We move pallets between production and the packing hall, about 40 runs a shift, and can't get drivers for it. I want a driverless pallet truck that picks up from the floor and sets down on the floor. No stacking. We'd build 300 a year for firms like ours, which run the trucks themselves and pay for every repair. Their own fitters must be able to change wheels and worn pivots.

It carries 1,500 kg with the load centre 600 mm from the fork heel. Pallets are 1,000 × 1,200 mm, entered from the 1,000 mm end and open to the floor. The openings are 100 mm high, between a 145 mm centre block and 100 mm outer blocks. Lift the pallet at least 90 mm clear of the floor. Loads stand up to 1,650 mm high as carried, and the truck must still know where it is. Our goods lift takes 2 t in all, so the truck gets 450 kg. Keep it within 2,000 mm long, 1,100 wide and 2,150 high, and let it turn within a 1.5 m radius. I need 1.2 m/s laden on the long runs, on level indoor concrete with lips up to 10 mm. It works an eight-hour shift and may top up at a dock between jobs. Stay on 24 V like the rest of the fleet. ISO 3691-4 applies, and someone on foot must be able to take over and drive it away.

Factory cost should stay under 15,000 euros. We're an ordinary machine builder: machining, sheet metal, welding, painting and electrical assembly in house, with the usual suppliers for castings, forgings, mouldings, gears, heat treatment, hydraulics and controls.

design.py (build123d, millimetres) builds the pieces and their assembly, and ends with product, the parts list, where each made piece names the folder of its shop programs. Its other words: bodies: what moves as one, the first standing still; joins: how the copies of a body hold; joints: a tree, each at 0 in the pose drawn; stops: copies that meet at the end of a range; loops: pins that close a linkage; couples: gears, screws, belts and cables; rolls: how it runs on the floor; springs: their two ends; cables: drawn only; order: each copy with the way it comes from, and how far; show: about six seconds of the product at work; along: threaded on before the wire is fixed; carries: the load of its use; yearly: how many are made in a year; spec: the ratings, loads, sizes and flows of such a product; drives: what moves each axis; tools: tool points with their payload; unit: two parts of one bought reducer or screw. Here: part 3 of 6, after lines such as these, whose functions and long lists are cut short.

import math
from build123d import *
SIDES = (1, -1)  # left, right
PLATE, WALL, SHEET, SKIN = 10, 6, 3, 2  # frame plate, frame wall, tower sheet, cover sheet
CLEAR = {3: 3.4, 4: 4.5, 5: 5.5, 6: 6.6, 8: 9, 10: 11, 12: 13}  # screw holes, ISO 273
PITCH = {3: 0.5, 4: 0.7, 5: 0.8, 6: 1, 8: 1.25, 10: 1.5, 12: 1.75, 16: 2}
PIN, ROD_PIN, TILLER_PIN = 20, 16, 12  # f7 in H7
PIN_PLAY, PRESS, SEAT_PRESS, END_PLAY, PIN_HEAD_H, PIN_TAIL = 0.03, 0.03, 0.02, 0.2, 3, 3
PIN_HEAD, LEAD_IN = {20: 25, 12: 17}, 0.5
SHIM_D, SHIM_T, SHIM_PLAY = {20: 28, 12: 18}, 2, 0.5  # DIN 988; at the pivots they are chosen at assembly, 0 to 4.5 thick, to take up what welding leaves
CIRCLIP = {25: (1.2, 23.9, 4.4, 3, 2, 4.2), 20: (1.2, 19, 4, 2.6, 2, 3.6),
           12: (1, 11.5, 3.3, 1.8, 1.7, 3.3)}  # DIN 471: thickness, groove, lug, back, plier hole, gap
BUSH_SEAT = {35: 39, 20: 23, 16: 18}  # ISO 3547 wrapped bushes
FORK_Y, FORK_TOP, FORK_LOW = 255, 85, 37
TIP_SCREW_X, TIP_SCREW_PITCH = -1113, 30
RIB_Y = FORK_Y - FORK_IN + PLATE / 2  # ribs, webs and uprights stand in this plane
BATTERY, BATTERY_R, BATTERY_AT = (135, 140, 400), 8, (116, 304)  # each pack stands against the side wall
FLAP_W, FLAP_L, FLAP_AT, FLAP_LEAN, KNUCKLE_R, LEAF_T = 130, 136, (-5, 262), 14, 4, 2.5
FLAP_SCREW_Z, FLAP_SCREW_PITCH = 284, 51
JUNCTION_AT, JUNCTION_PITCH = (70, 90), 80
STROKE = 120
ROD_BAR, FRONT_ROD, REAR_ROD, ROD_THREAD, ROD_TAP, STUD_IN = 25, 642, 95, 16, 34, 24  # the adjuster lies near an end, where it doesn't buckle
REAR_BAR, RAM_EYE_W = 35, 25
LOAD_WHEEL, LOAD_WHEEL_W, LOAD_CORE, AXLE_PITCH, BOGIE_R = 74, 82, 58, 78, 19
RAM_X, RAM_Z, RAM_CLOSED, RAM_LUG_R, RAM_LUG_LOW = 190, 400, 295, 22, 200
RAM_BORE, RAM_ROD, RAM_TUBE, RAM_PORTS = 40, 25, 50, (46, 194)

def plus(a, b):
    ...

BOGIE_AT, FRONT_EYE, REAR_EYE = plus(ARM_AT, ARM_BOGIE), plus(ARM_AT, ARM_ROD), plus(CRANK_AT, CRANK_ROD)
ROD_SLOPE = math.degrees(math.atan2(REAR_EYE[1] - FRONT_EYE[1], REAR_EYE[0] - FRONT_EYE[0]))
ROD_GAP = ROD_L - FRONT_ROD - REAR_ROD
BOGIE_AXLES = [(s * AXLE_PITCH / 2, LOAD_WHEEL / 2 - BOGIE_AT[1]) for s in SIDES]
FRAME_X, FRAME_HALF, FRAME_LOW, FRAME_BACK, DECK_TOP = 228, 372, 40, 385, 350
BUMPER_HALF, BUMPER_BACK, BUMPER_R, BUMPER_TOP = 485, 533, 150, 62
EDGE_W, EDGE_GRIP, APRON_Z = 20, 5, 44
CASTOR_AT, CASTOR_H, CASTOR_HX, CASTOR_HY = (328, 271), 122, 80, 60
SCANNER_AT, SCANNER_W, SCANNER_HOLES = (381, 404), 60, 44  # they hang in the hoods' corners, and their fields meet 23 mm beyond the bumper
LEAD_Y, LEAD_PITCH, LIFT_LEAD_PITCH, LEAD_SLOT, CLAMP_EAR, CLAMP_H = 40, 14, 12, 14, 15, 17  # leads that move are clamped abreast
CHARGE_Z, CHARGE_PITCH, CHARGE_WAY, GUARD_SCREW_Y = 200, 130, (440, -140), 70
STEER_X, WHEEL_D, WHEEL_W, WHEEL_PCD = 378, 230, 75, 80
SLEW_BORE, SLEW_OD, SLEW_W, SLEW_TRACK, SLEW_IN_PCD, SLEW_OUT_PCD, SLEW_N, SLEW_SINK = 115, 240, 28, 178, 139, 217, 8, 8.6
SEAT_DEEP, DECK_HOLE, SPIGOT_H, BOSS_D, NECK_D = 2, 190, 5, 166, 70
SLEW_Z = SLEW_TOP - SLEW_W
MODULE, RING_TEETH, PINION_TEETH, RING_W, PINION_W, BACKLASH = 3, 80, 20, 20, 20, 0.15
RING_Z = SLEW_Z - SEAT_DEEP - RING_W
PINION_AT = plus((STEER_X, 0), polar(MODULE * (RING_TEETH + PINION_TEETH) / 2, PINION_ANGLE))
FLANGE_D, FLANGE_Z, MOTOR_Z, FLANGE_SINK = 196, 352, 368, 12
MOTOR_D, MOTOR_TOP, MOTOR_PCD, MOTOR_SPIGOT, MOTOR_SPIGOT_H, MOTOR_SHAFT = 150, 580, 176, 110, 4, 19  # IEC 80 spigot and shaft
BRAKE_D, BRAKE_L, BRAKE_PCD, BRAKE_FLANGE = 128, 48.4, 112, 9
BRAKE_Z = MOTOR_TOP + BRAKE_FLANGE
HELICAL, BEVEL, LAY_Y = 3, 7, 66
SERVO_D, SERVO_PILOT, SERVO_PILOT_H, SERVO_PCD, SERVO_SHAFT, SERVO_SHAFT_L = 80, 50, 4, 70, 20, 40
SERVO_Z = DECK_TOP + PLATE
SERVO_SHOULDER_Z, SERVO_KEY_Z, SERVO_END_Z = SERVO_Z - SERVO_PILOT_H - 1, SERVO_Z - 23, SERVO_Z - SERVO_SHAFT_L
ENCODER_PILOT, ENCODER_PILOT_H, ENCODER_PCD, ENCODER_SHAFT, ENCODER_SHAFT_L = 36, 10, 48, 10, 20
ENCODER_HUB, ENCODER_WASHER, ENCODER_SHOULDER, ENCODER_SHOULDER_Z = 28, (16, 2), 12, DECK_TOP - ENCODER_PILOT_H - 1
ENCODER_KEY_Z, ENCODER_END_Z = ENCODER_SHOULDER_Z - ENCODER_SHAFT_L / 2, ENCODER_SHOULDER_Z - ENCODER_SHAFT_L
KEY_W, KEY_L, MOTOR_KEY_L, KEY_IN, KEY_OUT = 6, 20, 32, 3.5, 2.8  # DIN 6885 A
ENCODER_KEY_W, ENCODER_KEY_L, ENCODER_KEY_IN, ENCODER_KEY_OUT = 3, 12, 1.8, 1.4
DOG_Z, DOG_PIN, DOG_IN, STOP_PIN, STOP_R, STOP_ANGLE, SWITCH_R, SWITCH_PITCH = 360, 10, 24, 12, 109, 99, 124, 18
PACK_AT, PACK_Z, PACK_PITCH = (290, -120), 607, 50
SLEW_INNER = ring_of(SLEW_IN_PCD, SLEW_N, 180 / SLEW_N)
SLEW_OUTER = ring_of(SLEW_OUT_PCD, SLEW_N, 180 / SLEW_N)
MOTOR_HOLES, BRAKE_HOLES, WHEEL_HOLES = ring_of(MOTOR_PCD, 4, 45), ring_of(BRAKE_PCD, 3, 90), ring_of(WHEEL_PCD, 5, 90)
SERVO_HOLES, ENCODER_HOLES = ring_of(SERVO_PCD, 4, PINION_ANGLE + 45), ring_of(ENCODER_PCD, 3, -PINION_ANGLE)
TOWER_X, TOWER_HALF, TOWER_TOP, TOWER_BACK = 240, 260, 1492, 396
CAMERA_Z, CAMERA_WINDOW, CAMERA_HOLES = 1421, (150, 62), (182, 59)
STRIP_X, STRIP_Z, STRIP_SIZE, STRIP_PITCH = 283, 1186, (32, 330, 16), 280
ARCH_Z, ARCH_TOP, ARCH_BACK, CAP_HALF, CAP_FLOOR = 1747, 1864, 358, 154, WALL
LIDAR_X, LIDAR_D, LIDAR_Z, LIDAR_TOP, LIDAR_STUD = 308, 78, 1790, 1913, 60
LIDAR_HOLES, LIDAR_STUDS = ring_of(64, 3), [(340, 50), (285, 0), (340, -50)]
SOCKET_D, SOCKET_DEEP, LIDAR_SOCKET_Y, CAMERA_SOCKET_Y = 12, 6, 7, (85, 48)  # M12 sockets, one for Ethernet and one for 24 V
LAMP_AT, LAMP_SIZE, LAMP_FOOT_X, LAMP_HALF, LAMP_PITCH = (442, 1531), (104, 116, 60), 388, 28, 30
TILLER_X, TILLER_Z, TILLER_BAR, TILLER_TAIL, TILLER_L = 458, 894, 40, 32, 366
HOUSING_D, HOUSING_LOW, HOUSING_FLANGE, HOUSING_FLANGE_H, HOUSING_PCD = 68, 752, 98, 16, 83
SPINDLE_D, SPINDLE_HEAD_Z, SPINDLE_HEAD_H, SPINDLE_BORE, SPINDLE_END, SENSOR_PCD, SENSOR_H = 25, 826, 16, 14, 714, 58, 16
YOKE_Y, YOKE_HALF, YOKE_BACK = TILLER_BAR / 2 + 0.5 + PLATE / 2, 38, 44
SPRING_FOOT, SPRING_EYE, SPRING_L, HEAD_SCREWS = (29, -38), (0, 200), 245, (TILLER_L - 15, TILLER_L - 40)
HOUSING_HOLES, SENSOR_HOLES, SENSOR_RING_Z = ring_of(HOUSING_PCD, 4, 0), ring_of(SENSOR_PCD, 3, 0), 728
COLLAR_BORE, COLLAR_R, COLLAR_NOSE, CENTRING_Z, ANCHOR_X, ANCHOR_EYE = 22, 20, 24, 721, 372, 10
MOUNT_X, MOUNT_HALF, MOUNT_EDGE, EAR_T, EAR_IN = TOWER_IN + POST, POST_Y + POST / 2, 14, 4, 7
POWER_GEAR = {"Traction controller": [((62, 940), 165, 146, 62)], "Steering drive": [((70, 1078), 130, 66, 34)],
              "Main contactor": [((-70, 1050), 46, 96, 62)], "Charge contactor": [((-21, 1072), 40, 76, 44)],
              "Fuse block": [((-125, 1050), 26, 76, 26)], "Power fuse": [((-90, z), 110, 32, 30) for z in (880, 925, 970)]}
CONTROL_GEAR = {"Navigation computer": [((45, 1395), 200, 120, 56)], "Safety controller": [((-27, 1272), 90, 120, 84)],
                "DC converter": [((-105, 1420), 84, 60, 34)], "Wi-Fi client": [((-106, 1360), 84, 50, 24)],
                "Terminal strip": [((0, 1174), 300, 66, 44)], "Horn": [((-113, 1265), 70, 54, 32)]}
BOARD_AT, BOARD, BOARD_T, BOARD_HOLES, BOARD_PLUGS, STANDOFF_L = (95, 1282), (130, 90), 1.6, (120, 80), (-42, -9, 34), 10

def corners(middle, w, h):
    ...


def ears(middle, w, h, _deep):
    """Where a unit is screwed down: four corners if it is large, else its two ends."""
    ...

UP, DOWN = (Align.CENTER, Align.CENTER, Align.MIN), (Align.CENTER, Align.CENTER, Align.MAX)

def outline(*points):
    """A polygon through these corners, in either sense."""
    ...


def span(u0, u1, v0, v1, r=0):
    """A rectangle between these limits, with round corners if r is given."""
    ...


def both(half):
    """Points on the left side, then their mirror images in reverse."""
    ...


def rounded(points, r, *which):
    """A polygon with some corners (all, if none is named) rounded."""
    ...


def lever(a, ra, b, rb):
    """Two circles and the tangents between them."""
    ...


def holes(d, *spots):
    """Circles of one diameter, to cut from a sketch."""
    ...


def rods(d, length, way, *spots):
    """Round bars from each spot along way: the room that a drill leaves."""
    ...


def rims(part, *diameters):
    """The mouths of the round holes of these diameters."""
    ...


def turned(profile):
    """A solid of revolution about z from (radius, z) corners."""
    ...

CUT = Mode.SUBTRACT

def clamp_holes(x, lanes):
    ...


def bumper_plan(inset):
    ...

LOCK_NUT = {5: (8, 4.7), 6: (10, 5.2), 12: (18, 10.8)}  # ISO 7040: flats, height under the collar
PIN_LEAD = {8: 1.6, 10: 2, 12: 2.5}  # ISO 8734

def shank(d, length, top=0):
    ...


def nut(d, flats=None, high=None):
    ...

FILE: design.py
def lock_nut(d):
    flats, high = LOCK_NUT[d]
    with BuildPart() as locked:
        add(nut(d, flats, high))
        add(turned([(d / 2, high), (0.47 * flats, high), (0.4 * flats, high + 0.3 * d), (d / 2, high + 0.3 * d)]))
    return locked.part


def ring(bore, outside, length):
    with BuildPart() as tube:
        Cylinder(outside / 2, length, align=UP)
        Hole(bore / 2)
    return tube.part


def bush(bore, length):
    """A wrapped bush, with a lead-in outside and inside."""
    with BuildPart() as sleeve:
        add(ring(bore, BUSH_SEAT[bore], length))
        chamfer(rims(sleeve, BUSH_SEAT[bore]), 0.4)
        chamfer(rims(sleeve, bore), 0.2)
    return sleeve.part


def dowel(d, length):
    return turned([(0, 0), (0.4 * d, 0), (d / 2, 0.1 * d), (d / 2, length - 0.1 * d), (0.4 * d, length), (0, length)])


def hard_pin(d, length):
    """A hardened dowel pin with its lead on z = 0."""
    with BuildPart() as pin:
        add(turned([(0, 0), (d / 2 - PIN_LEAD[d] * math.tan(math.radians(15)), 0), (d / 2, PIN_LEAD[d]), (d / 2, length), (0, length)]))
        fillet(pin.edges().filter_by(GeomType.CIRCLE).sort_by(Axis.Z)[-1], 0.08 * d)
    return pin.part


def threaded_rod(d, length):
    return turned([*shank(d, length), (0, 0)])


def circlip(d):
    thick, groove, ear, back, hole, gap = CIRCLIP[d]
    inner, across = groove / 2, gap / 2 + hole
    with BuildPart() as clip:
        with BuildSketch() as flat:
            add(holes(groove + 1.6 * back, (0, 0.2 * back)))  # off centre: the ring thins toward its lugs
            with Locations(*[(s * across, -0.6 * inner) for s in SIDES]):
                Rectangle(2 * hole, inner + ear, align=(Align.CENTER, Align.MAX))
            Circle(inner + ear, mode=Mode.INTERSECT)
            Circle(inner, mode=CUT)
            Rectangle(gap, inner + 2 * ear, align=(Align.CENTER, Align.MAX), mode=CUT)
            fillet(flat.vertices(), 0.15 * back)
            add(holes(hole, *[(s * across, -math.sqrt((inner + ear - hole) ** 2 - across**2)) for s in SIDES]), mode=CUT)
        extrude(amount=thick)
    return clip.part


def grommet(hole, bore, sheet):
    """A push-in grommet: its flange lies on z = 0, and its barb catches behind the sheet."""
    r, lip, barb = hole / 2, 2, 0.7
    return turned([(bore / 2, lip), (r + 2, lip), (r + 2.5, 0), (r, 0), (r, -sheet), (r + barb, -sheet), (r - 1, -sheet - 3),
                   (bore / 2, -sheet - 3)])


def keyway(d, z, length=KEY_L, w=KEY_W, deep=KEY_IN):
    """The seat of a DIN 6885 A key, on the +x side of an upright shaft of diameter d."""
    with BuildPart() as key:
        with BuildSketch(Plane.YZ.offset(d / 2 - deep)):
            with Locations((0, z)):
                SlotOverall(length, w, rotation=90)
        extrude(amount=w)
    return key.part


def make_key(length=KEY_L, w=KEY_W):
    with BuildPart() as key:
        with BuildSketch():
            SlotOverall(length, w)
        extrude(amount=w)
        chamfer(key.faces().sort_by(Axis.Z)[0].edges() + key.faces().sort_by(Axis.Z)[-1].edges(), 0.05 * w)
    return key.part


def keyed_bore(d, w=KEY_W, out=KEY_OUT):
    with BuildSketch() as bore:
        Circle(d / 2)
        add(span(0, d / 2 + out, -w / 2, w / 2))
    return bore.sketch


def shim(d):
    return ring(d + 0.06, SHIM_D[d], SHIM_T)


def block(x0, x1, y0, y1, z0, z1, r=0):
    with BuildPart() as box:
        extrude(Pos(0, 0, z0) * span(x0, x1, y0, y1, r), amount=z1 - z0, dir=(0, 0, 1))
    return box.part


def tapped(d, way, deep, *spots, pitch=None, male=False):
    """The threads of a bought unit, for the product's list."""
    return [{"male": male, "d": d, "pitch": pitch or PITCH[d], "from": list(p), "to": [a + deep * b for a, b in zip(p, way)]}
            for p in spots]


def left_hand(threads):
    return [thread | {"hand": "left"} for thread in threads]


def at_z(spots, z):
    return [(*p, z) for p in spots]


# ---------------------------------------------------------------- drive unit

AXLE_Z, CASE_Y, GEAR_Z, SOCKET_Z = WHEEL_D / 2, (42, 100), (247, 267), (320, 362)
HUB_Y = (13, 25)  # the wheel's web
BEVEL_R = 56
AXLE = Location((0, 0, AXLE_Z), (-90, 0, 0))  # z along the axle


def make_slewing_outer():
    p, v, mid = SLEW_TRACK / 2 + 0.25, 8, SLEW_W / 2
    with BuildPart() as outer:
        add(turned([(p, 0), (SLEW_OD / 2, 0), (SLEW_OD / 2, SLEW_W - 1), (SLEW_OD / 2 - 1, SLEW_W), (p, SLEW_W), (p, mid + v), (p + v, mid),
                    (p, mid - v)]))
        add(rods(CLEAR[8], SLEW_W, (0, 0, 1), *at_z(SLEW_OUTER, 0)), mode=CUT)
        add(rods(14, SLEW_SINK, (0, 0, 1), *at_z(SLEW_OUTER, 0)), mode=CUT)
    return outer.part


def make_slewing_inner():
    p, v, mid = SLEW_TRACK / 2 - 0.25, 8, SLEW_W / 2
    with BuildPart() as inner:
        add(turned([(SLEW_BORE / 2, 0), (p, 0), (p, mid - v), (p - v, mid), (p, mid + v), (p, SLEW_W), (SLEW_BORE / 2, SLEW_W)]))
        add(rods(CLEAR[8], SLEW_W, (0, 0, 1), *at_z(SLEW_INNER, 0)), mode=CUT)
    return inner.part


def make_gearbox_case():
    small = LAY_Y / (1 + HELICAL)
    with BuildPart() as case:
        add(turned([(0, GEAR_Z[1] + 3), (BOSS_D / 2, GEAR_Z[1] + 3), (BOSS_D / 2, RING_Z), ((NECK_D - 0.06) / 2, RING_Z),
                    ((NECK_D - 0.06) / 2, SLEW_Z), (0, SLEW_Z)]))
        with BuildSketch(Plane.XY.offset(GEAR_Z[0] - 9)):  # the helical stage lies over the wheel
            add(lever((0, 0), 42, (0, LAY_Y), 58))
        extrude(amount=40)
        add(block(-40, 40, CASE_Y[0], CASE_Y[1] - 4, AXLE_Z, GEAR_Z[0] - 8, 14))
        add(AXLE * turned([(0, CASE_Y[0]), (BEVEL_R + 10, CASE_Y[0]), (BEVEL_R + 10, CASE_Y[1] - 8), (BEVEL_R + 2, CASE_Y[1]),
                           (36, CASE_Y[1]), (32, CASE_Y[1] + 8), (0, CASE_Y[1] + 8)]))
        with BuildSketch(Plane.XY.offset(GEAR_Z[0] - 2)):  # the oil room
            add(lever((0, 0), small + 3, (0, LAY_Y), small * HELICAL + 2))
        extrude(amount=GEAR_Z[1] - GEAR_Z[0] + 4, mode=CUT)
        add(rods(30.1, SLEW_W + RING_W, (0, 0, 1), (0, 0, GEAR_Z[1])), mode=CUT)
        add(rods(20.1, GEAR_Z[0] - AXLE_Z, (0, 0, 1), (0, LAY_Y, AXLE_Z)), mode=CUT)
        add(AXLE * turned([(0, CASE_Y[0]), (20.05, CASE_Y[0]), (20.05, 50), (BEVEL_R + 3, 50), (BEVEL_R + 3, 91), (15.05, 91), (15.05, 102),
                           (0, 102)]), mode=CUT)
        add(rods(8, 14, (0, 0, -1), *at_z(SLEW_INNER, RING_Z)), mode=CUT)
    return case.part


def make_gearbox_input():
    r = LAY_Y / (1 + HELICAL) - 0.2
    with BuildPart() as shaft:
        add(turned([(0, GEAR_Z[0]), (r, GEAR_Z[0]), (r, GEAR_Z[1]), (15, GEAR_Z[1]), (15, SOCKET_Z[1]), (0, SOCKET_Z[1])]))
        extrude(Pos(0, 0, SOCKET_Z[0]) * keyed_bore(MOTOR_SHAFT), amount=SOCKET_Z[1] - SOCKET_Z[0], dir=(0, 0, 1), mode=CUT)
        chamfer(shaft.faces().sort_by(Axis.Z)[-1].inner_wires().edges(), LEAD_IN)
    return shaft.part


def make_gearbox_layshaft():
    r, heel, toe = LAY_Y * HELICAL / (1 + HELICAL) - 0.2, BEVEL_R, 0.68 * BEVEL_R
    return turned([(0, AXLE_Z + toe), (toe / BEVEL - 0.2, AXLE_Z + toe), (heel / BEVEL - 0.2, AXLE_Z + heel),
                   (heel / BEVEL - 0.2, AXLE_Z + heel + 1), (10, AXLE_Z + heel + 1), (10, GEAR_Z[0]), (r, GEAR_Z[0]), (r, GEAR_Z[1]),
                   (0, GEAR_Z[1])])


def make_gearbox_output():
    heel, toe, face = BEVEL_R, 0.68 * BEVEL_R, HUB_Y[1]
    with BuildPart() as shaft:
        add(turned([(0, HUB_Y[0] + 2), (24.97, HUB_Y[0] + 2), (24.97, face), (55, face), (55, CASE_Y[0] - 2), (20, CASE_Y[0] - 2),
                    (20, LAY_Y + heel / BEVEL), (toe, LAY_Y + heel / BEVEL), (toe, LAY_Y + toe / BEVEL), (heel, LAY_Y + heel / BEVEL),
                    (heel, 89), (15, 89), (15, 101), (0, 101)]))
        add(rods(10, CASE_Y[0] - face, (0, 0, 1), *at_z(WHEEL_HOLES, face)), mode=CUT)
    return shaft.part


def tread(outside, core, width, edge):
    with BuildPart() as tyre:
        Cylinder(outside / 2, width)
        fillet(tyre.edges().filter_by(GeomType.CIRCLE), edge)
        Hole(core / 2)
    return tyre.part


def make_drive_wheel_centre():
    rim, half = WHEEL_D / 2 - 20, WHEEL_W / 2
    with BuildPart() as centre:
        add(turned([(25, HUB_Y[0]), (rim - 14, HUB_Y[0]), (rim - 8, -half), (rim, -half), (rim, half), (rim - 10, half),
                    (rim - 12, HUB_Y[1]), (25, HUB_Y[1])]))
        add(rods(CLEAR[10], WHEEL_W, (0, 0, 1), *at_z(WHEEL_HOLES, 0)), mode=CUT)
    return centre.part


CORE_Z, TERMINAL_BOX = (420, 535), (70, 106, 38, 470, 560)


def make_traction_motor_case():
    r, spigot = MOTOR_D / 2, (MOTOR_SPIGOT - 0.03) / 2
    with BuildPart() as case:
        add(turned([(12.55, MOTOR_Z - MOTOR_SPIGOT_H + 0.5), (spigot, MOTOR_Z - MOTOR_SPIGOT_H + 0.5), (spigot, MOTOR_Z),
                    (FLANGE_D / 2, MOTOR_Z), (FLANGE_D / 2, MOTOR_Z + PLATE), (r, MOTOR_Z + PLATE), (r, MOTOR_TOP - 3), (r - 3, MOTOR_TOP),
                    (12.55, MOTOR_TOP), (12.55, MOTOR_TOP - 18), (r - 9, MOTOR_TOP - 18), (r - 9, MOTOR_Z + 20), (12.55, MOTOR_Z + 20)]))
        with BuildSketch(Plane.XY.offset(MOTOR_Z + 30)):  # cooling ribs
            with PolarLocations(r, 24, 7.5):
                Rectangle(8, 9)
        extrude(amount=MOTOR_TOP - MOTOR_Z - 55, mode=CUT)
        add(block(*TERMINAL_BOX[:2], -TERMINAL_BOX[2], *TERMINAL_BOX[2:], 6))
        add(rods(CLEAR[8], PLATE, (0, 0, 1), *at_z(MOTOR_HOLES, MOTOR_Z)), mode=CUT)
        add(rods(6, 15, (0, 0, -1), *at_z(BRAKE_HOLES, MOTOR_TOP)), mode=CUT)
    return case.part


def make_traction_motor_stator():
    r, (low, high) = MOTOR_D / 2 - 9, CORE_Z
    return turned([(40.4, low), (44, low), (44, low - 22), (r - 6, low - 22), (r - 6, low), (r, low), (r, high), (r - 6, high),
                   (r - 6, high + 22), (44, high + 22), (44, high), (40.4, high)])


MOTOR_KEY_Z, BRAKE_KEY_Z = SOCKET_Z[0] + 24, BRAKE_Z + 11


def make_traction_motor_rotor():
    end, (low, high) = MOTOR_SHAFT / 2, CORE_Z
    with BuildPart() as rotor:
        add(turned([(0, SOCKET_Z[0] + 4), (end, SOCKET_Z[0] + 4), (end, SOCKET_Z[1] + 2), (12.5, SOCKET_Z[1] + 2), (12.5, low), (40, low),
                    (40, high), (12.5, high), (12.5, MOTOR_TOP), (end, MOTOR_TOP), (end, BRAKE_Z + 24), (0, BRAKE_Z + 24)]))
        chamfer([rims(rotor, MOTOR_SHAFT).sort_by(Axis.Z)[k] for k in (0, -1)], 1)
        add(keyway(MOTOR_SHAFT, MOTOR_KEY_Z, MOTOR_KEY_L), mode=CUT)
        add(keyway(MOTOR_SHAFT, BRAKE_KEY_Z), mode=CUT)
    return rotor.part


def make_brake_flange():  # the steel face that the lower lining runs on
    with BuildPart() as flange:
        add(ring(40, BRAKE_D, BRAKE_FLANGE))
        add(rods(6.4, BRAKE_FLANGE, (0, 0, 1), *at_z(BRAKE_HOLES, 0)), mode=CUT)
    return flange.part


def make_brake_body():
    disc, plate = 9, 7
    with BuildPart() as body:
        add(turned([(17.5, disc + 0.05), (BRAKE_D / 2 - 0.5, disc + 0.05), (BRAKE_D / 2 - 0.5, disc + plate), (BRAKE_D / 2, disc + plate),
                    (BRAKE_D / 2, BRAKE_L - 1.3), (BRAKE_D / 2 - 1.3, BRAKE_L), (40, BRAKE_L), (40, BRAKE_L - 0.8), (17.5, BRAKE_L - 0.8)]))
        add(rods(10, disc + 1, (0, 0, 1), *at_z(BRAKE_HOLES, 0)))
        add(rods(6.4, BRAKE_L, (0, 0, 1), *at_z(BRAKE_HOLES, 0)), mode=CUT)
    return body.part


def make_brake_disc():
    with BuildPart() as disc:
        add(turned([(0, 0.05), (50, 0.05), (50, 9), (17, 9), (17, 20), (0, 20)]))
        extrude(keyed_bore(MOTOR_SHAFT), amount=20, dir=(0, 0, 1), mode=CUT)
    return disc.part


SERVO_H, SERVO_BACK, ENCODER_H = 275, 68, 52  # the servo's round back holds its brake and encoder


def make_steering_motor():
    with BuildPart() as motor:
        add(turned([(12.55, -SERVO_PILOT_H), (SERVO_PILOT / 2 - 0.02, -SERVO_PILOT_H), (SERVO_PILOT / 2 - 0.02, 0), (SERVO_D / 2, 0),
                    (SERVO_D / 2, 84), (36, 90), (0, 90), (0, 22), (12.55, 22)]))
        add(block(-30, 30, -30, 30, 90, SERVO_H - SERVO_BACK, 7))
        add(rods(56, SERVO_BACK, (0, 0, 1), (0, 0, SERVO_H - SERVO_BACK)))
        add(rods(6, 14, (0, 0, 1), *at_z(SERVO_HOLES, 0)), mode=CUT)
    return motor.part


def make_steering_motor_shaft():
    r, end, shoulder = SERVO_SHAFT / 2, -SERVO_SHAFT_L, SERVO_SHOULDER_Z - SERVO_Z
    with BuildPart() as shaft:
        add(turned([(0, end), (r - LEAD_IN, end), (r, end + LEAD_IN), (r, shoulder), (12.5, shoulder), (12.5, 21), (0, 21)]))
        add(keyway(SERVO_SHAFT, SERVO_KEY_Z - SERVO_Z), mode=CUT)
        add(rods(6, 16, (0, 0, 1), (0, 0, end)), mode=CUT)  # DIN 332 DS M6
    return shaft.part


def make_steering_encoder():
    bore = ENCODER_SHOULDER / 2 + 0.05
    with BuildPart() as encoder:
        add(turned([(bore, -ENCODER_PILOT_H), (ENCODER_PILOT / 2 - 0.02, -ENCODER_PILOT_H), (ENCODER_PILOT / 2 - 0.02, 0), (29, 0),
                    (29, ENCODER_H - 3), (26, ENCODER_H), (0, ENCODER_H), (0, 16), (bore, 16)]))
        add(rods(4, 13, (0, 0, 1), *at_z(ENCODER_HOLES, 0)), mode=CUT)
    return encoder.part

def make_encoder_shaft():
    r, end, shoulder = (ENCODER_SHAFT - PIN_PLAY) / 2, ENCODER_END_Z - DECK_TOP, ENCODER_SHOULDER_Z - DECK_TOP
    with BuildPart() as shaft:
        add(turned([(0, end), (r - LEAD_IN, end), (r, end + LEAD_IN), (r, shoulder), (ENCODER_SHOULDER / 2, shoulder),
                    (ENCODER_SHOULDER / 2, 15), (0, 15)]))
        add(keyway(ENCODER_SHAFT, ENCODER_KEY_Z - DECK_TOP, ENCODER_KEY_L, ENCODER_KEY_W, ENCODER_KEY_IN), mode=CUT)
        add(rods(4, 10, (0, 0, 1), (0, 0, end)), mode=CUT)  # DIN 332 DS M4
    return shaft.part


def make_steering_switch():
    with BuildPart() as switch:
        add(block(-8, 4, -SWITCH_PITCH / 2 - 5, SWITCH_PITCH / 2 + 5, 0, 14, 2))
        add(rods(CLEAR[4], 14, (0, 0, 1), *[(0, s * SWITCH_PITCH / 2, 0) for s in SIDES]), mode=CUT)
    return switch.part


CASTOR_D = 80  # wheel diameter
CASTOR_W = 32  # tread width
CASTOR_PL = 100  # plate length
CASTOR_PW = 85  # plate width
CASTOR_PT = 3  # plate thickness
CASTOR_HOLE = 9  # bolt hole
CASTOR_OFF = 38  # axle behind the swivel axis
CASTOR_HUB = 44  # hub length, between the fork's legs
CASTOR_AXLE = 10  # axle bolt
CASTOR_T = 2.5  # fork sheet thickness
CASTOR_RACE = 64  # diameter of the swivel bearing
CASTOR_RH = 10  # height of the swivel bearing
CASTOR_PIVOT = (44, -88)  # of the swing arm
CASTOR_SPRING_X, CASTOR_SPRING_D = 19, 26


def make_castor_plate():
    with BuildPart() as plate:
        with Locations((0, 0, -CASTOR_PT / 2)):
            Box(CASTOR_PL, CASTOR_PW, CASTOR_PT)
        fillet(plate.edges().filter_by(Axis.Z), 2.5 * CASTOR_PT)
        with GridLocations(CASTOR_HX, CASTOR_HY, 2, 2):
            Hole(CASTOR_HOLE / 2)
        with Locations((0, 0, -CASTOR_PT)):  # upper ball race
            Cone(0.36 * CASTOR_RACE, 0.46 * CASTOR_RACE, 0.45 * CASTOR_RH, rotation=(180, 0, 0), align=UP)
        floor = CASTOR_PT + CASTOR_RH + CASTOR_T
        with Locations((0, 0, -floor / 2 - 0.2)):  # king pin, riveted under the fork
            Cylinder(CASTOR_AXLE / 2 + 1, floor + 0.4 - CASTOR_PT)
        with Locations((0, 0, -floor - 0.2)):
            Cone(0.8 * CASTOR_AXLE + 1, 0.6 * CASTOR_AXLE, 0.3 * CASTOR_AXLE, rotation=(180, 0, 0), align=UP)
        Cylinder(0.8 * CASTOR_AXLE, CASTOR_PT, mode=Mode.SUBTRACT)  # the pin's head lies sunk in the plate
    return plate.part


def make_castor_fork():
    top, axle = -CASTOR_PT - CASTOR_RH, (-CASTOR_OFF, CASTOR_D / 2 - CASTOR_H)
    arm, leg, seat = CASTOR_HUB / 2 + CASTOR_T, CASTOR_HUB / 2 + 2 * CASTOR_T, CASTOR_PIVOT[1] + 4
    with BuildPart() as fork:
        with BuildSketch(Plane.XZ):  # bent sheet: a crown and two legs
            add(outline((-CASTOR_RACE / 2, top), (-CASTOR_RACE / 2, top - CASTOR_RH), plus(CASTOR_PIVOT, (-8, -8)),
                        plus(CASTOR_PIVOT, (11, -8)), plus(CASTOR_PIVOT, (11, 8)), (CASTOR_RACE / 2 + 4, top)))
        extrude(amount=leg, both=True)
        add(block(-CASTOR_D, CASTOR_D, -arm, arm, -CASTOR_H, top - CASTOR_T), mode=CUT)
        for s in SIDES:  # swing arm
            with BuildSketch(Plane.XZ.offset(s * CASTOR_HUB / 2)):
                add(lever(axle, 1.3 * CASTOR_AXLE, CASTOR_PIVOT, CASTOR_AXLE))
            extrude(amount=s * CASTOR_T)
        add(block(CASTOR_SPRING_X - CASTOR_SPRING_D / 2 - 1, CASTOR_PIVOT[0] - 9, -arm, arm, seat - CASTOR_T, seat))
        add(rods(CASTOR_SPRING_D, top - CASTOR_T - seat - 5, (0, 0, 1), (CASTOR_SPRING_X, 0, seat)))  # polyurethane spring
        add(rods(CASTOR_SPRING_D / 2, top - seat, (0, 0, 1), (CASTOR_SPRING_X, 0, seat)))  # its preload bolt
        add(rods(CASTOR_AXLE, 2 * leg + CASTOR_AXLE, (0, 1, 0), *[(x, -leg - CASTOR_AXLE / 2, z) for x, z in (axle, CASTOR_PIVOT)]))
        with Locations((0, 0, top)):  # lower ball race
            Cone(CASTOR_RACE / 2, 0.46 * CASTOR_RACE, 0.5 * CASTOR_RH, align=UP)
            Cylinder(CASTOR_AXLE / 2 + 1.1, 3 * CASTOR_RH, mode=CUT)
    return fork.part


def make_castor_wheel():
    with BuildPart() as wheel:
        with Locations(Location((-CASTOR_OFF, 0, CASTOR_D / 2 - CASTOR_H), (90, 0, 0))):
            Cylinder(CASTOR_D / 2, CASTOR_W)
        fillet(wheel.edges().filter_by(GeomType.CIRCLE), 0.16 * CASTOR_W)
        for side in (-1, 1):
            with Locations(Location((-CASTOR_OFF, side * CASTOR_W / 2, CASTOR_D / 2 - CASTOR_H), (90, 0, 0))):
                Cylinder(0.38 * CASTOR_D, 0.06 * CASTOR_W, mode=Mode.SUBTRACT)  # the rim lies in from the tread
                Cylinder(0.33 * CASTOR_D, 0.6 * CASTOR_W, mode=Mode.SUBTRACT)
        with Locations(Location((-CASTOR_OFF, 0, CASTOR_D / 2 - CASTOR_H), (90, 0, 0))):
            Cylinder(0.9 * CASTOR_AXLE + 2, CASTOR_HUB - 0.4)
            Cylinder(CASTOR_AXLE / 2 + 0.1, 2 * CASTOR_HUB, mode=Mode.SUBTRACT)
    return wheel.part


# ---------------------------------------------------------------- hydraulics and load wheels

RAM_NECK, RAM_BASE, RAM_PISTON, RAM_EYE = 24, 42, 32, 40
PORT_D, PORT_PITCH, PORT_OUT = 13.2, 1.337, RAM_TUBE / 2 + 10  # G 1/4
PACK_HALF, PACK_PORT_Z = 42, -12


def ram_eye(z, way):
    with BuildPart() as eye:
        with BuildSketch(Plane.XZ):
            add(holes(RAM_EYE, (0, z)))
            add(span(-0.4 * RAM_EYE, 0.4 * RAM_EYE, z, z + way * RAM_NECK))
            add(holes(PIN + 0.1, (0, z)), mode=CUT)
        extrude(amount=RAM_EYE_W / 2, both=True)
    return eye.part


def make_cylinder_barrel():
    front, r, full = RAM_CLOSED - RAM_NECK - 12, RAM_TUBE / 2, RAM_BASE + RAM_PISTON + STROKE
    with BuildPart() as barrel:
        add(turned([(0, RAM_NECK), (r - 2, RAM_NECK), (r, RAM_NECK + 2), (r, front - 2), (r - 2, front), (0, front)]))
        add(rods(PORT_D + 8, PORT_OUT, (0, -1, 0), *[(0, 0, z) for z in RAM_PORTS]))
        add(turned([(0, RAM_BASE), (RAM_BORE / 2, RAM_BASE), (RAM_BORE / 2, full), (RAM_ROD / 2 + 0.05, full), (RAM_ROD / 2 + 0.05, front),
                    (0, front)]), mode=CUT)
        add(rods(PORT_D, 12, (0, 1, 0), *[(0, -PORT_OUT, z) for z in RAM_PORTS]), mode=CUT)
        add(rods(6, RAM_TUBE / 2, (0, -1, 0), *[(0, 0, z) for z in RAM_PORTS]), mode=CUT)
        add(ram_eye(0, 1))
    return barrel.part


def make_cylinder_rod():
    piston = RAM_BORE / 2 - 0.05
    with BuildPart() as rod:
        add(turned([(0, RAM_BASE), (10, RAM_BASE), (10, RAM_BASE + 8), (piston, RAM_BASE + 8), (piston, RAM_BASE + RAM_PISTON),
                    (RAM_ROD / 2, RAM_BASE + RAM_PISTON), (RAM_ROD / 2, RAM_CLOSED - RAM_NECK + 2), (0, RAM_CLOSED - RAM_NECK + 2)]))
        add(ram_eye(RAM_CLOSED, -1))
    return rod.part


PACK_FACE, PACK_TOP, TANK_NECK = PLATE / 2 - RIB_Y - PACK_AT[1], 150, 14


def make_power_pack():
    with BuildPart() as pack:
        add(block(-PACK_HALF, PACK_HALF, PACK_FACE, PACK_HALF, -28, 28, 3))  # valve block
        add(turned([(0, 28), (39, 28), (39, PACK_TOP - 8), (32, PACK_TOP), (0, PACK_TOP)]))  # motor
        add(rods(2 * PACK_HALF - 4, TANK_NECK, (0, 0, -1), (0, 0, -28)))  # the tank's spigot, with its O-ring
        add(rods(16, 140, (0, 0, -1), (12, 0, -28)))  # pump and suction pipe
        add(rods(22, 34, (0, 0, 1), (-31, 31, 28)))  # lowering valve
        add(rods(8, 14, (0, 1, 0), *[(s * PACK_PITCH / 2, PACK_FACE, 0) for s in SIDES]), mode=CUT)
        add(rods(PORT_D, 12, (1, 0, 0), (-PACK_HALF, 0, PACK_PORT_Z)), mode=CUT)
    return pack.part


TANK_Z, TANK_WALL, TANK_LOBE = (-190, -46), 2, 20  # it holds 0.85 L
FILLER_AT, FILLER_D, FILLER_TOP, FILLER_THREAD = (66, -31), 24, -26, 10
DRAIN_AT, DRAIN_L = (FILLER_AT[0] + TANK_LOBE + 8, FILLER_AT[1], TANK_Z[0] + 11), 12


def tank_plan(inset):
    """Round under the pack, with a lobe that brings the filler out behind it."""
    with BuildSketch() as plan:
        Circle(PACK_HALF - inset)
        add(lever((0, 0), TANK_LOBE - inset, FILLER_AT, TANK_LOBE - inset))
    return plan.sketch


def make_oil_tank():
    low, high = TANK_Z
    with BuildPart() as tank:
        extrude(Pos(0, 0, low) * tank_plan(0), amount=high - low, dir=(0, 0, 1))
        fillet(tank.edges().filter_by(Axis.Z).filter_by(lambda edge: abs(math.hypot(edge.center().X, edge.center().Y) - PACK_HALF) < 0.1
                                                        and edge.center().X > 0), 4)
        add(rods(2 * PACK_HALF, -28 - high, (0, 0, 1), (0, 0, high)))
        add(rods(FILLER_D, FILLER_TOP - high, (0, 0, 1), (*FILLER_AT, high)))
        add(rods(PORT_D + 7, DRAIN_L, (-1, 0, 0), DRAIN_AT))
        extrude(Pos(0, 0, low + TANK_WALL) * tank_plan(TANK_WALL), amount=high - low - 2 * TANK_WALL, dir=(0, 0, 1), mode=CUT)
        add(rods(2 * (PACK_HALF - TANK_WALL), PACK_TOP, (0, 0, 1), (0, 0, high - TANK_WALL)), mode=CUT)
        add(rods(FILLER_D - 3 * TANK_WALL, PACK_TOP, (0, 0, 1), (*FILLER_AT, high - TANK_WALL)), mode=CUT)
        add(rods(PORT_D, DRAIN_L + TANK_WALL, (-1, 0, 0), DRAIN_AT), mode=CUT)
    return tank.part


def make_tank_band():
    with BuildPart() as band:
        add(ring(2 * PACK_HALF, 2 * PACK_HALF + 1.6, 9))
        add(rods(9, 22, (0, 1, 0), (PACK_HALF + 4.6, -11, 4.5)))  # its worm screw
    return band.part


def make_filler_cap():  # the tank breathes through the hole in its top
    r = FILLER_D / 2
    return turned([(r, -FILLER_THREAD), (r + 3, -FILLER_THREAD), (r + 3, 6), (r + 1, 8), (1.5, 8), (1.5, 0), (r, 0)])


def make_drain_plug():
    with BuildPart() as plug:
        add(rods(PORT_D, 14, (0, 0, 1), (0, 0, -8)))
        add(nut(12, 17, 6))
    return plug.part


FITTING_L, ELBOW_H = 30, 25


def make_hose_fitting():
    with BuildPart() as fitting:
        add(turned([(0, -10), (PORT_D / 2, -10), (PORT_D / 2, 0), (8, 0), (8, FITTING_L), (0, FITTING_L)]))
        add(nut(12, 19, 9))
        Hole(3)
    return fitting.part


def make_hose_elbow():
    with BuildPart() as elbow:
        add(turned([(3, -10), (PORT_D / 2, -10), (PORT_D / 2, 0), (3, 0)]))
        add(nut(12, 19, 9))
        with BuildLine(Plane.XZ) as bend:
            FilletPolyline((0, 0), (0, ELBOW_H), (FITTING_L, ELBOW_H), radius=14)
        with BuildSketch():
            Circle(8)
            Circle(3, mode=CUT)
        sweep(path=bend.line)
    return elbow.part


def make_breather():
    with BuildPart() as plug:
        add(turned([(0, -8), (PORT_D / 2, -8), (PORT_D / 2, 0), (7, 0), (7, 8), (5, 10), (0, 10)]))
        add(nut(12, 17, 6))
    return plug.part


def make_rod_adjuster():
    with BuildPart() as stud:
        add(rods(ROD_THREAD, ROD_GAP + 2 * STUD_IN, (0, 0, 1), (0, 0, -ROD_GAP / 2 - STUD_IN)))
        add(Pos(0, 0, -7) * nut(12, 22, 14))
    return stud.part


WHEEL_BEARING = (20, 47, 14)  # 6204


def make_load_wheel_core():
    seat, half, w = (WHEEL_BEARING[1] - SEAT_PRESS) / 2, LOAD_WHEEL_W / 2, WHEEL_BEARING[2]
    return turned([(seat, -half), (LOAD_CORE / 2, -half), (LOAD_CORE / 2, half), (seat, half), (seat, half - w), (seat - 3, half - w),
                   (seat - 3, w - half), (seat, w - half)])


# ---------------------------------------------------------------- electrics, sensors and lamps

PLUG_AT, PLUG_H, BUS_X, BUS_H = -45, 16, 40, 10


def make_battery():
    long, wide, high = BATTERY
    with BuildPart() as pack:
        add(block(-long / 2, long / 2, -wide / 2, wide / 2, 0, high, BATTERY_R))
        add(block(-25, 25, PLUG_AT - 12, PLUG_AT + 12, high, high + PLUG_H, 3))
        add(rods(SOCKET_D, BUS_H, (0, 0, 1), *[(s * BUS_X, PLUG_AT, high) for s in SIDES]))  # CAN in and out
        add(block(-45, 45, 28, 56, high - 22, high, 8), mode=CUT)  # grip
    return pack.part


def unit(_middle, w, h, deep, ribs=0, studs=(), plugs=()):
    """A cased unit on a flange: x across, y up, z out of its plate."""
    a, b = (w / 2 - 2 * EAR_IN, h / 2) if w > h else (w / 2, h / 2 - 2 * EAR_IN)
    with BuildPart() as case:
        add(block(-w / 2, w / 2, -h / 2, h / 2, 0, EAR_T, 3))
        add(block(-a, a, -b, b, EAR_T, deep, 4))
        chamfer(case.edges().group_by(Axis.Z)[-1], 2)
        for k in range(ribs):
            x = (2 * k + 1 - ribs) * (a - 6) / ribs
            add(block(x - 2, x + 2, -b, b, deep - 6, deep), mode=CUT)
        if studs:
            add(rods(14, 3, (0, 0, 1), *at_z(studs, deep)))
            add(rods(8, 14, (0, 0, 1), *at_z(studs, deep)))
        for x, y, wide in plugs:
            add(block(x - wide / 2, x + wide / 2, y - 7, y + 7, deep - 8, deep + 6, 2))
        add(rods(CLEAR[5], EAR_T, (0, 0, 1), *at_z(ears((0, 0), w, h, deep), 0)), mode=CUT)
    return case.part


STUDS = {"Traction controller": [(k * 25, -45) for k in range(-2, 3)], "Main contactor": [(0, -16), (0, 16)],
         "Charge contactor": [(-10, -10), (10, -10)], "Power fuse": [(-28, 0), (28, 0)]}
PLUGS = {"Traction controller": [(0, 48, 56)], "Steering drive": [(-25, 0, 30), (25, 0, 30)],
         "Navigation computer": [(k * 20, -44, 24) for k in (-3, -1, 1, 3)], "Safety controller": [(0, -32, 78), (0, 32, 78)],
         "Fuse block": [(0, -11, 14), (0, 11, 14)], "Wi-Fi client": [(s * 13, 0, 20) for s in SIDES]}
RIBS = {"Navigation computer": 16, "DC converter": 6, "Terminal strip": 19, "Horn": 4}
GEAR = POWER_GEAR | CONTROL_GEAR


def gear(name):
    return unit(*GEAR[name][0], RIBS.get(name, 0), STUDS.get(name, ()), PLUGS.get(name, ()))


STANDOFF_M = 3  # both threads, major diameter
STANDOFF_PITCH = 0.5  # thread pitch
STANDOFF_STUD = 6  # stud length
STANDOFF_AF = 5.5  # width across flats
STANDOFF_DEPTH = 6  # female thread depth


def make_standoff():
    with BuildPart() as standoff:
        Cylinder(0.59 * STANDOFF_AF, STANDOFF_L, align=UP)
        chamfer(standoff.edges().filter_by(GeomType.CIRCLE), 0.08 * STANDOFF_AF)  # turned ends, which cut the hexagon's corners
        with BuildSketch():
            RegularPolygon(STANDOFF_AF / 2, 6, major_radius=False, rotation=30)
        extrude(amount=STANDOFF_L, mode=Mode.INTERSECT)
        with Locations((0, 0, STANDOFF_L)):
            Cylinder(STANDOFF_M / 2, STANDOFF_DEPTH, align=DOWN, mode=Mode.SUBTRACT)  # female thread, at its major diameter
        Cylinder(STANDOFF_M / 2 - 0.65 * STANDOFF_PITCH, 1.5 * STANDOFF_PITCH, align=DOWN)  # undercut
        with Locations((0, 0, -1.5 * STANDOFF_PITCH)):
            Cylinder(STANDOFF_M / 2, STANDOFF_STUD - 1.5 * STANDOFF_PITCH, align=DOWN)  # stud
        chamfer(standoff.edges().group_by(Axis.Z)[0], 0.6 * STANDOFF_PITCH)
    return standoff.part


def lead_clamp(lanes, *bores):
    with BuildPart() as frame:
        add(block(-10, 10, lanes[0] - CLAMP_EAR - 7, lanes[-1] + CLAMP_EAR + 7, 0, CLAMP_H, 3))
        for y, d in zip(lanes, bores):
            add(rods(d, CLAMP_H, (0, 0, 1), (0, y, 0)), mode=CUT)
        add(rods(CLEAR[5], CLAMP_H, (0, 0, 1), *at_z(clamp_holes(0, lanes), 0)), mode=CUT)
    return frame.part


JUNCTION_SIZE, JUNCTION_PORTS = (JUNCTION_PITCH + 2 * EAR_IN, 36, 26), (-24, -8, 8, 24)
SENSOR_L = 30


def make_proximity_switch():
    return turned([(0, 0), (6, 0), (6, SENSOR_L - 4), (4, SENSOR_L), (0, SENSOR_L)])


TIP_SENSOR, TIP_SOCKET = (TIP_SCREW_X - 24, TIP_SCREW_X + 14, 23, 20), 8  # its socket is M8


def make_tip_sensor():
    front, back, half, high = TIP_SENSOR
    with BuildPart() as sensor:
        add(block(front, back, -half, half, -high, 0, 3))
        add(rods(TIP_SOCKET, TIP_SOCKET, (1, 0, 0), (back, 0, -TIP_SOCKET)))
        add(rods(12, 2, (1, 0, 0), *[(front, s * 9, -high / 2) for s in SIDES]), mode=CUT)
        add(rods(5, 12, (0, 0, -1), *[(TIP_SCREW_X, s * TIP_SCREW_PITCH / 2, 0) for s in SIDES]), mode=CUT)
    return sensor.part


def make_hinge_leaf():
    with BuildPart() as leaf:
        add(block(-FLAP_AT[0] - LEAF_T, -FLAP_AT[0], -FLAP_W / 2, FLAP_W / 2, 0, FLAP_SCREW_Z + 12 - FLAP_AT[1]))
        add(rods(2 * KNUCKLE_R, FLAP_W, (0, 1, 0), (0, -FLAP_W / 2, 0)))
        add(rods(2 * KNUCKLE_R + 0.6, 70.4, (0, 1, 0), (0, -35.2, 0)), mode=CUT)
        add(rods(4, FLAP_W, (0, 1, 0), (0, -FLAP_W / 2, 0)))
        add(rods(CLEAR[6], 10, (1, 0, 0), *[(0, k * FLAP_SCREW_PITCH, FLAP_SCREW_Z - FLAP_AT[1]) for k in (-1, 0, 1)]), mode=CUT)
    return leaf.part


def make_hinge_wing():
    with BuildPart() as wing:
        add(block(-LEAF_T, 0, -35, 35, -34, 0))
        add(rods(2 * KNUCKLE_R, 70, (0, 1, 0), (0, -35, 0)))
        add(rods(4.1, 70, (0, 1, 0), (0, -35, 0)), mode=CUT)
    return wing.part


def make_corner_scanner():
    with BuildPart() as scanner:
        add(block(-SCANNER_W / 2, SCANNER_W / 2, -SCANNER_W / 2, SCANNER_W / 2, 0, 46, 6))
        add(turned([(0, 46), (23, 46), (27, 76), (28, 76), (28, 82), (0, 82)]))
        add(rods(5, 10, (0, 0, 1), *[(s * SCANNER_HOLES / 2, 0, 0) for s in SIDES]), mode=CUT)
    return scanner.part


def make_contact_edge():
    with BuildPart() as edge:
        extrude(Pos(0, 0, FRAME_LOW) * bumper_plan(0), amount=BUMPER_TOP - FRAME_LOW, dir=(0, 0, 1))
        fillet([e for k in (0, -1) for e in edge.edges().group_by(Axis.Z)[k] if e.center().X > FRAME_X + 1], 6)
        extrude(bumper_plan(EDGE_W), amount=BUMPER_TOP, dir=(0, 0, 1), mode=CUT)
        extrude(Pos(0, 0, APRON_Z + 0.1) * bumper_plan(EDGE_W - EDGE_GRIP), amount=WALL - 0.2, dir=(0, 0, 1), mode=CUT)  # its lips grip the apron
    return edge.part


CHARGE_SIZE = (CHARGE_PITCH + 2 * EAR_IN, 50, 12)
CAMERA_DEEP, LENSES = 36, [(-42, 34), (0, 34), (42, 34)]


def make_pallet_camera():
    w, h = CAMERA_HOLES[0] / 2 + 8, CAMERA_HOLES[1] / 2 + 8
    with BuildPart() as camera:
        add(block(-w, w, -h, h, -CAMERA_DEEP, 0, 6))
        add(block(0.5 - CAMERA_WINDOW[0] / 2, CAMERA_WINDOW[0] / 2 - 0.5, 0.5 - CAMERA_WINDOW[1] / 2, CAMERA_WINDOW[1] / 2 - 0.5, 0, 1, 6))
        for x, d in LENSES:
            add(rods(d + 5, SHEET, (0, 0, 1), (x, 0, 0)))
            add(rods(d, 8, (0, 0, -1), (x, 0, SHEET)), mode=CUT)
        add(rods(8, 4, (0, 0, -1), (-67, 12, 1), (-67, -12, 1)), mode=CUT)
        add(rods(5, 10, (0, 0, -1), *at_z(corners((0, 0), *CAMERA_HOLES), 0)), mode=CUT)
        add(rods(SOCKET_D, SOCKET_DEEP, (0, -1, 0), *[(-y, h, -CAMERA_DEEP / 2) for y in CAMERA_SOCKET_Y]), mode=CUT)
    return camera.part


def make_camera_lens():
    with BuildPart() as lens:
        Cylinder(LENSES[0][1] / 2, 6, align=UP)
        fillet(lens.edges().sort_by(Axis.Z)[-1], 4)
    return lens.part


def make_light_strip():
    w, h, deep = STRIP_SIZE
    with BuildPart() as strip:
        add(block(-w / 2, w / 2, -h / 2, h / 2, 0, deep, 12))
        fillet(strip.edges().group_by(Axis.Z)[-1], 8)
        add(rods(4, 10, (0, 0, 1), *[(0, s * STRIP_PITCH / 2, 0) for s in SIDES]), mode=CUT)
    return strip.part


BARREL_L, COLLAR_L = 14, 44


def make_stop_button():
    return turned([(0, -BARREL_L), (11, -BARREL_L), (11, 0), (14.75, 0), (14.75, 10), (13.75, 11), (9.2, 11), (9.2, 5), (0, 5)])


def make_stop_mushroom():
    with BuildPart() as head:
        add(rods(40, 19, (0, 0, 1), (0, 0, 20)))
        fillet(head.edges().sort_by(Axis.Z)[-1], 9.5)
        add(rods(18.3, 12, (0, 0, 1), (0, 0, 10)))
    return head.part


def make_contact_block():
    with BuildPart() as collar:
        add(block(-14.5, 14.5, -14.5, 14.5, -18, 0, 3))
        add(block(-19, 19, -10, 10, -COLLAR_L, -18))
        add(rods(22, BARREL_L, (0, 0, -1), (0, 0, 0)), mode=CUT)
    return collar.part


def make_key_switch():
    return turned([(0, -BARREL_L), (11, -BARREL_L), (11, 0), (15, 0), (15, 7.5), (13.5, 9), (9.5, 9), (9.5, 2), (0, 2)])


def make_switch_key():
    with BuildPart() as key:
        add(rods(19, 8.5, (0, 0, 1), (0, 0, 2)))
        with BuildSketch(Plane.YZ):
            add(span(-4, 4, 10, 24))
            add(span(-12, 12, 22, 42, 7))
            add(holes(5, (0, 36)), mode=CUT)
        extrude(amount=2, both=True)
    return key.part


BUTTON_L = 30


def make_push_button():
    return turned([(0, -BUTTON_L), (7, -BUTTON_L), (7, -15), (8, -15), (8, 0), (9, 0), (9, 1.2), (8.2, 2), (6.2, 2), (6.2, 1.4), (6, 1.4),
                   (6, 2.3), (0, 2.3)])


def make_antenna_socket():
    return turned([(0, -11), (3.175, -11), (3.175, 0), (11, 0), (11, 2), (7, 4), (7, 12), (0, 12)])


def make_antenna():
    with BuildPart() as whip:
        add(rods(11, 24, (0, 0, 1), (0, 0, 12)))
        with Locations((0, 0, 36)):
            Sphere(6.5)
        with Locations(Location((0, 0, 36), (-90, 0, 0))):
            Cone(5, 3.5, 88, align=UP)
    return whip.part


LIDAR_STEPS = (ARCH_TOP + 2 - LIDAR_Z, LIDAR_TOP - 9 - LIDAR_Z, LIDAR_TOP - LIDAR_Z)


def make_lidar_base():
    with BuildPart() as base:
        Cylinder(LIDAR_D / 2, LIDAR_STEPS[0], align=UP)
        add(rods(6, 13, (0, 0, 1), *at_z(LIDAR_HOLES, 0)), mode=CUT)
        add(rods(SOCKET_D, SOCKET_DEEP, (0, 0, 1), *[(0, s * LIDAR_SOCKET_Y, 0) for s in SIDES]), mode=CUT)
    return base.part


def make_lidar_window():
    return turned([(0, LIDAR_STEPS[0]), (LIDAR_D / 2 - 2, LIDAR_STEPS[0]), (LIDAR_D / 2 - 0.5, LIDAR_STEPS[1]), (0, LIDAR_STEPS[1])])


def make_lidar_cap():
    r = LIDAR_D / 2 + 0.5
    return turned([(0, LIDAR_STEPS[1]), (r, LIDAR_STEPS[1]), (r, LIDAR_STEPS[2] - 3), (r - 4, LIDAR_STEPS[2]), (0, LIDAR_STEPS[2])])


LAMP_LENS = Location((LAMP_SIZE[0] / 2 - 12, 0, -6), (0, 115, 0))  # it shines on the floor ahead


def make_spot_lamp():
    r, half = LAMP_SIZE[1] / 2, LAMP_SIZE[2] / 2
    with BuildPart() as lamp:
        with BuildSketch(Plane.XZ):
            Ellipse(r, half)
            add(span(-r, 0, -half, half), mode=CUT)
        revolve(axis=Axis.Z)
        with BuildSketch(Plane.XZ):  # the lug in its bracket
            add(lever((LAMP_FOOT_X + 6 - LAMP_AT[0], -2), 13, (0, 0), 20))
        extrude(amount=LAMP_HALF - 2, both=True)
        add(LAMP_LENS * rods(40, 30, (0, 0, 1), (0, 0, 0)), mode=CUT)
    return lamp.part


def make_lamp_bracket():
    with BuildPart() as bracket:
        with BuildSketch(Plane.XZ):
            add(outline((-12, 0), (6, 0), (8, 30), (-4, 36)))
        extrude(amount=LAMP_HALF, both=True)
        add(block(-20, 30, 2 - LAMP_HALF, LAMP_HALF - 2, WALL, 50), mode=CUT)
        add(rods(5, WALL, (0, 0, 1), *[(0, s * LAMP_PITCH / 2, 0) for s in SIDES]), mode=CUT)
        add(Pos(LAMP_AT[0] - LAMP_FOOT_X, 0, LAMP_AT[1] - TOWER_TOP) * make_spot_lamp(), mode=CUT)
    return bracket.part


# ---------------------------------------------------------------- tiller head and gas spring

GRIP_D, GRIP_Z, POD_HALF, POD_DEEP, POD_TOP = 28, TILLER_L + 118, 38, 26, TILLER_L + 150
TILLER_KEYS = [(0, TILLER_L + 88), (62, TILLER_L + 52), (-62, TILLER_L + 52)]


def make_tiller_head():
    plug = TILLER_BAR / 2 - SHEET - 0.15
    with BuildPart() as head:
        with BuildSketch(Plane.YZ):
            wing = [(TILLER_L, 24), (TILLER_L + 14, 74), (TILLER_L + 66, 88), (TILLER_L + 92, POD_HALF), (POD_TOP, POD_HALF)]
            add(rounded([(y, z) for z, y in both(wing)], 8))
        extrude(amount=POD_DEEP, both=True)
        fillet(head.edges().filter_by(Plane.YZ), 6)
        for s in SIDES:
            with BuildLine(Plane.YZ) as bow:
                FilletPolyline((s * 60, TILLER_L + 28), (s * 125, TILLER_L + 56), (s * 158, GRIP_Z), (s * 30, GRIP_Z), radius=24)
            with BuildSketch(Plane(bow.line @ 0, z_dir=bow.line % 0)):
                Circle(GRIP_D / 2)
            sweep(path=bow.line)
        add(block(-plug, plug, -plug, plug, TILLER_L - 55, TILLER_L, 4))
        add(rods(6, 11, (-1, 0, 0), *[(plug, 0, z) for z in HEAD_SCREWS]), mode=CUT)
    return head.part


def make_throttle_wing():
    with BuildPart() as wing:
        with BuildSketch(Plane.XZ):
            add(lever((0, 0), 22, (0, 32), 8))
            Circle(GRIP_D / 2, mode=CUT)
        extrude(amount=13, both=True)
    return wing.part


def make_belly_switch():
    with BuildPart() as pad:
        add(block(-POD_DEEP + 6, POD_DEEP + 4, 2 - POD_HALF, POD_HALF - 2, 0, 26, 10))
        fillet(pad.edges().group_by(Axis.Z)[-1], 9)
    return pad.part


SPRING_STROKE, SPRING_END, SPRING_BODY, SPRING_TUBE, SPRING_ROD = 80, 20, 122, 18, 8
SPRING_DRAWN, SPRING_Y = math.dist(SPRING_FOOT, SPRING_EYE), YOKE_Y + PLATE / 2 + 10.25


def spring_eye(x, way):
    with BuildPart() as eye:
        with BuildSketch():
            add(holes(16, (x, 0)))
            add(span(x, x + way * (SPRING_END - 3), -6.4, 6.4))
            add(holes(8.1, (x, 0)), mode=CUT)
        extrude(amount=5, both=True)
        add(rods(14.4, 3, (-way, 0, 0), (x + way * SPRING_END, 0, 0)))
    return eye.part


def make_gas_spring_tube():
    with BuildPart() as tube:
        add(rods(SPRING_TUBE, SPRING_BODY, (1, 0, 0), (SPRING_END, 0, 0)))
        fillet(tube.faces().sort_by(Axis.X)[0].edges(), 0.2 * SPRING_TUBE)
        fillet(tube.faces().sort_by(Axis.X)[-1].edges(), 0.1 * SPRING_TUBE)
        add(rods(SPRING_ROD + 0.2, SPRING_BODY - 6, (-1, 0, 0), (SPRING_END + SPRING_BODY, 0, 0)), mode=CUT)
        add(spring_eye(0, 1))
    return tube.part


def make_gas_spring_rod():
    with BuildPart() as rod:
        add(rods(SPRING_ROD, SPRING_L - 2 * SPRING_END - 8 - SPRING_STROKE, (-1, 0, 0), (SPRING_L - SPRING_END, 0, 0)))
        add(spring_eye(SPRING_L, -1))
    return rod.part


ANCHOR_THREAD, ANCHOR_HOLE = 8, 3.2


def make_spring_anchor():
    with BuildPart() as anchor:
        add(turned([*shank(6, ANCHOR_THREAD), (3, ANCHOR_EYE + 4), (0, ANCHOR_EYE + 4)]))
        add(nut(5, 10, 3))
        add(rods(ANCHOR_HOLE, 8, (0, 1, 0), (0, -4, ANCHOR_EYE - ANCHOR_HOLE / 2)), mode=CUT)
    return anchor.part


SENSOR_RING, SENSOR_SET_Z = (SPINDLE_D + 8, 20), 4


def make_tiller_sensor_ring():
    with BuildPart() as hub:
        add(ring(SPINDLE_D + PIN_PLAY, *SENSOR_RING))
        add(rods(4, SENSOR_RING[0], (1, 0, 0), (0, 0, SENSOR_SET_Z)), mode=CUT)
    return hub.part


def make_tiller_sensor():
    bore, recess = SENSOR_RING[0] / 2 + 0.1, 20
    with BuildPart() as sensor:
        add(turned([(recess, 0), (HOUSING_D / 2, 0), (HOUSING_D / 2, -SENSOR_H), (bore, -SENSOR_H), (bore, -3), (recess, -3)]))
        add(rods(CLEAR[4], SENSOR_H, (0, 0, -1), *at_z(SENSOR_HOLES, 0)), mode=CUT)
    return sensor.part


# ---------------------------------------------------------------- where the copies stand

X, Y, Z = (1, 0, 0), (0, 1, 0), (0, 0, 1)
NX, NY, NZ = (-1, 0, 0), (0, -1, 0), (0, 0, -1)


def facing(spot, way, across=None):
    """The place at spot whose z axis points along way."""
    return Plane(spot, x_dir=across or (Y if way[0] else X), z_dir=way).location


def xz(point, y):
    return point[0], y, point[1]


def yz(x, point):
    return x, *point


def side(s):
    return 0, s, 0


def flip(s):
    return Rot(0 if s > 0 else 180, 0, 0)


STEER, TILLER = Pos(STEER_X, 0, 0), Pos(TILLER_X, 0, TILLER_Z)
PINION_TURN = Rot(0, 0, 180 / PINION_TEETH)
KEYED = [(Pos(STEER_X, 0, BRAKE_KEY_Z), MOTOR_SHAFT), (Pos(*PINION_AT, SERVO_KEY_Z) * PINION_TURN, SERVO_SHAFT)]
MOUNT_FACE = MOUNT_X + WALL
FORK_PAIRS = [(s * FORK_Y, k) for s in SIDES for k in SIDES]
WHEELS = [xz(plus(BOGIE_AT, axle), s * FORK_Y) for s in SIDES for axle in BOGIE_AXLES]
BEARING_SPOTS = [facing(plus(w, side(k * LOAD_WHEEL_W / 2)), side(-k)) for w in WHEELS for k in SIDES]
ROD_AXES = [Location(xz(FRONT_EYE, s * FORK_Y), (0, -ROD_SLOPE, 0)) for s in SIDES]
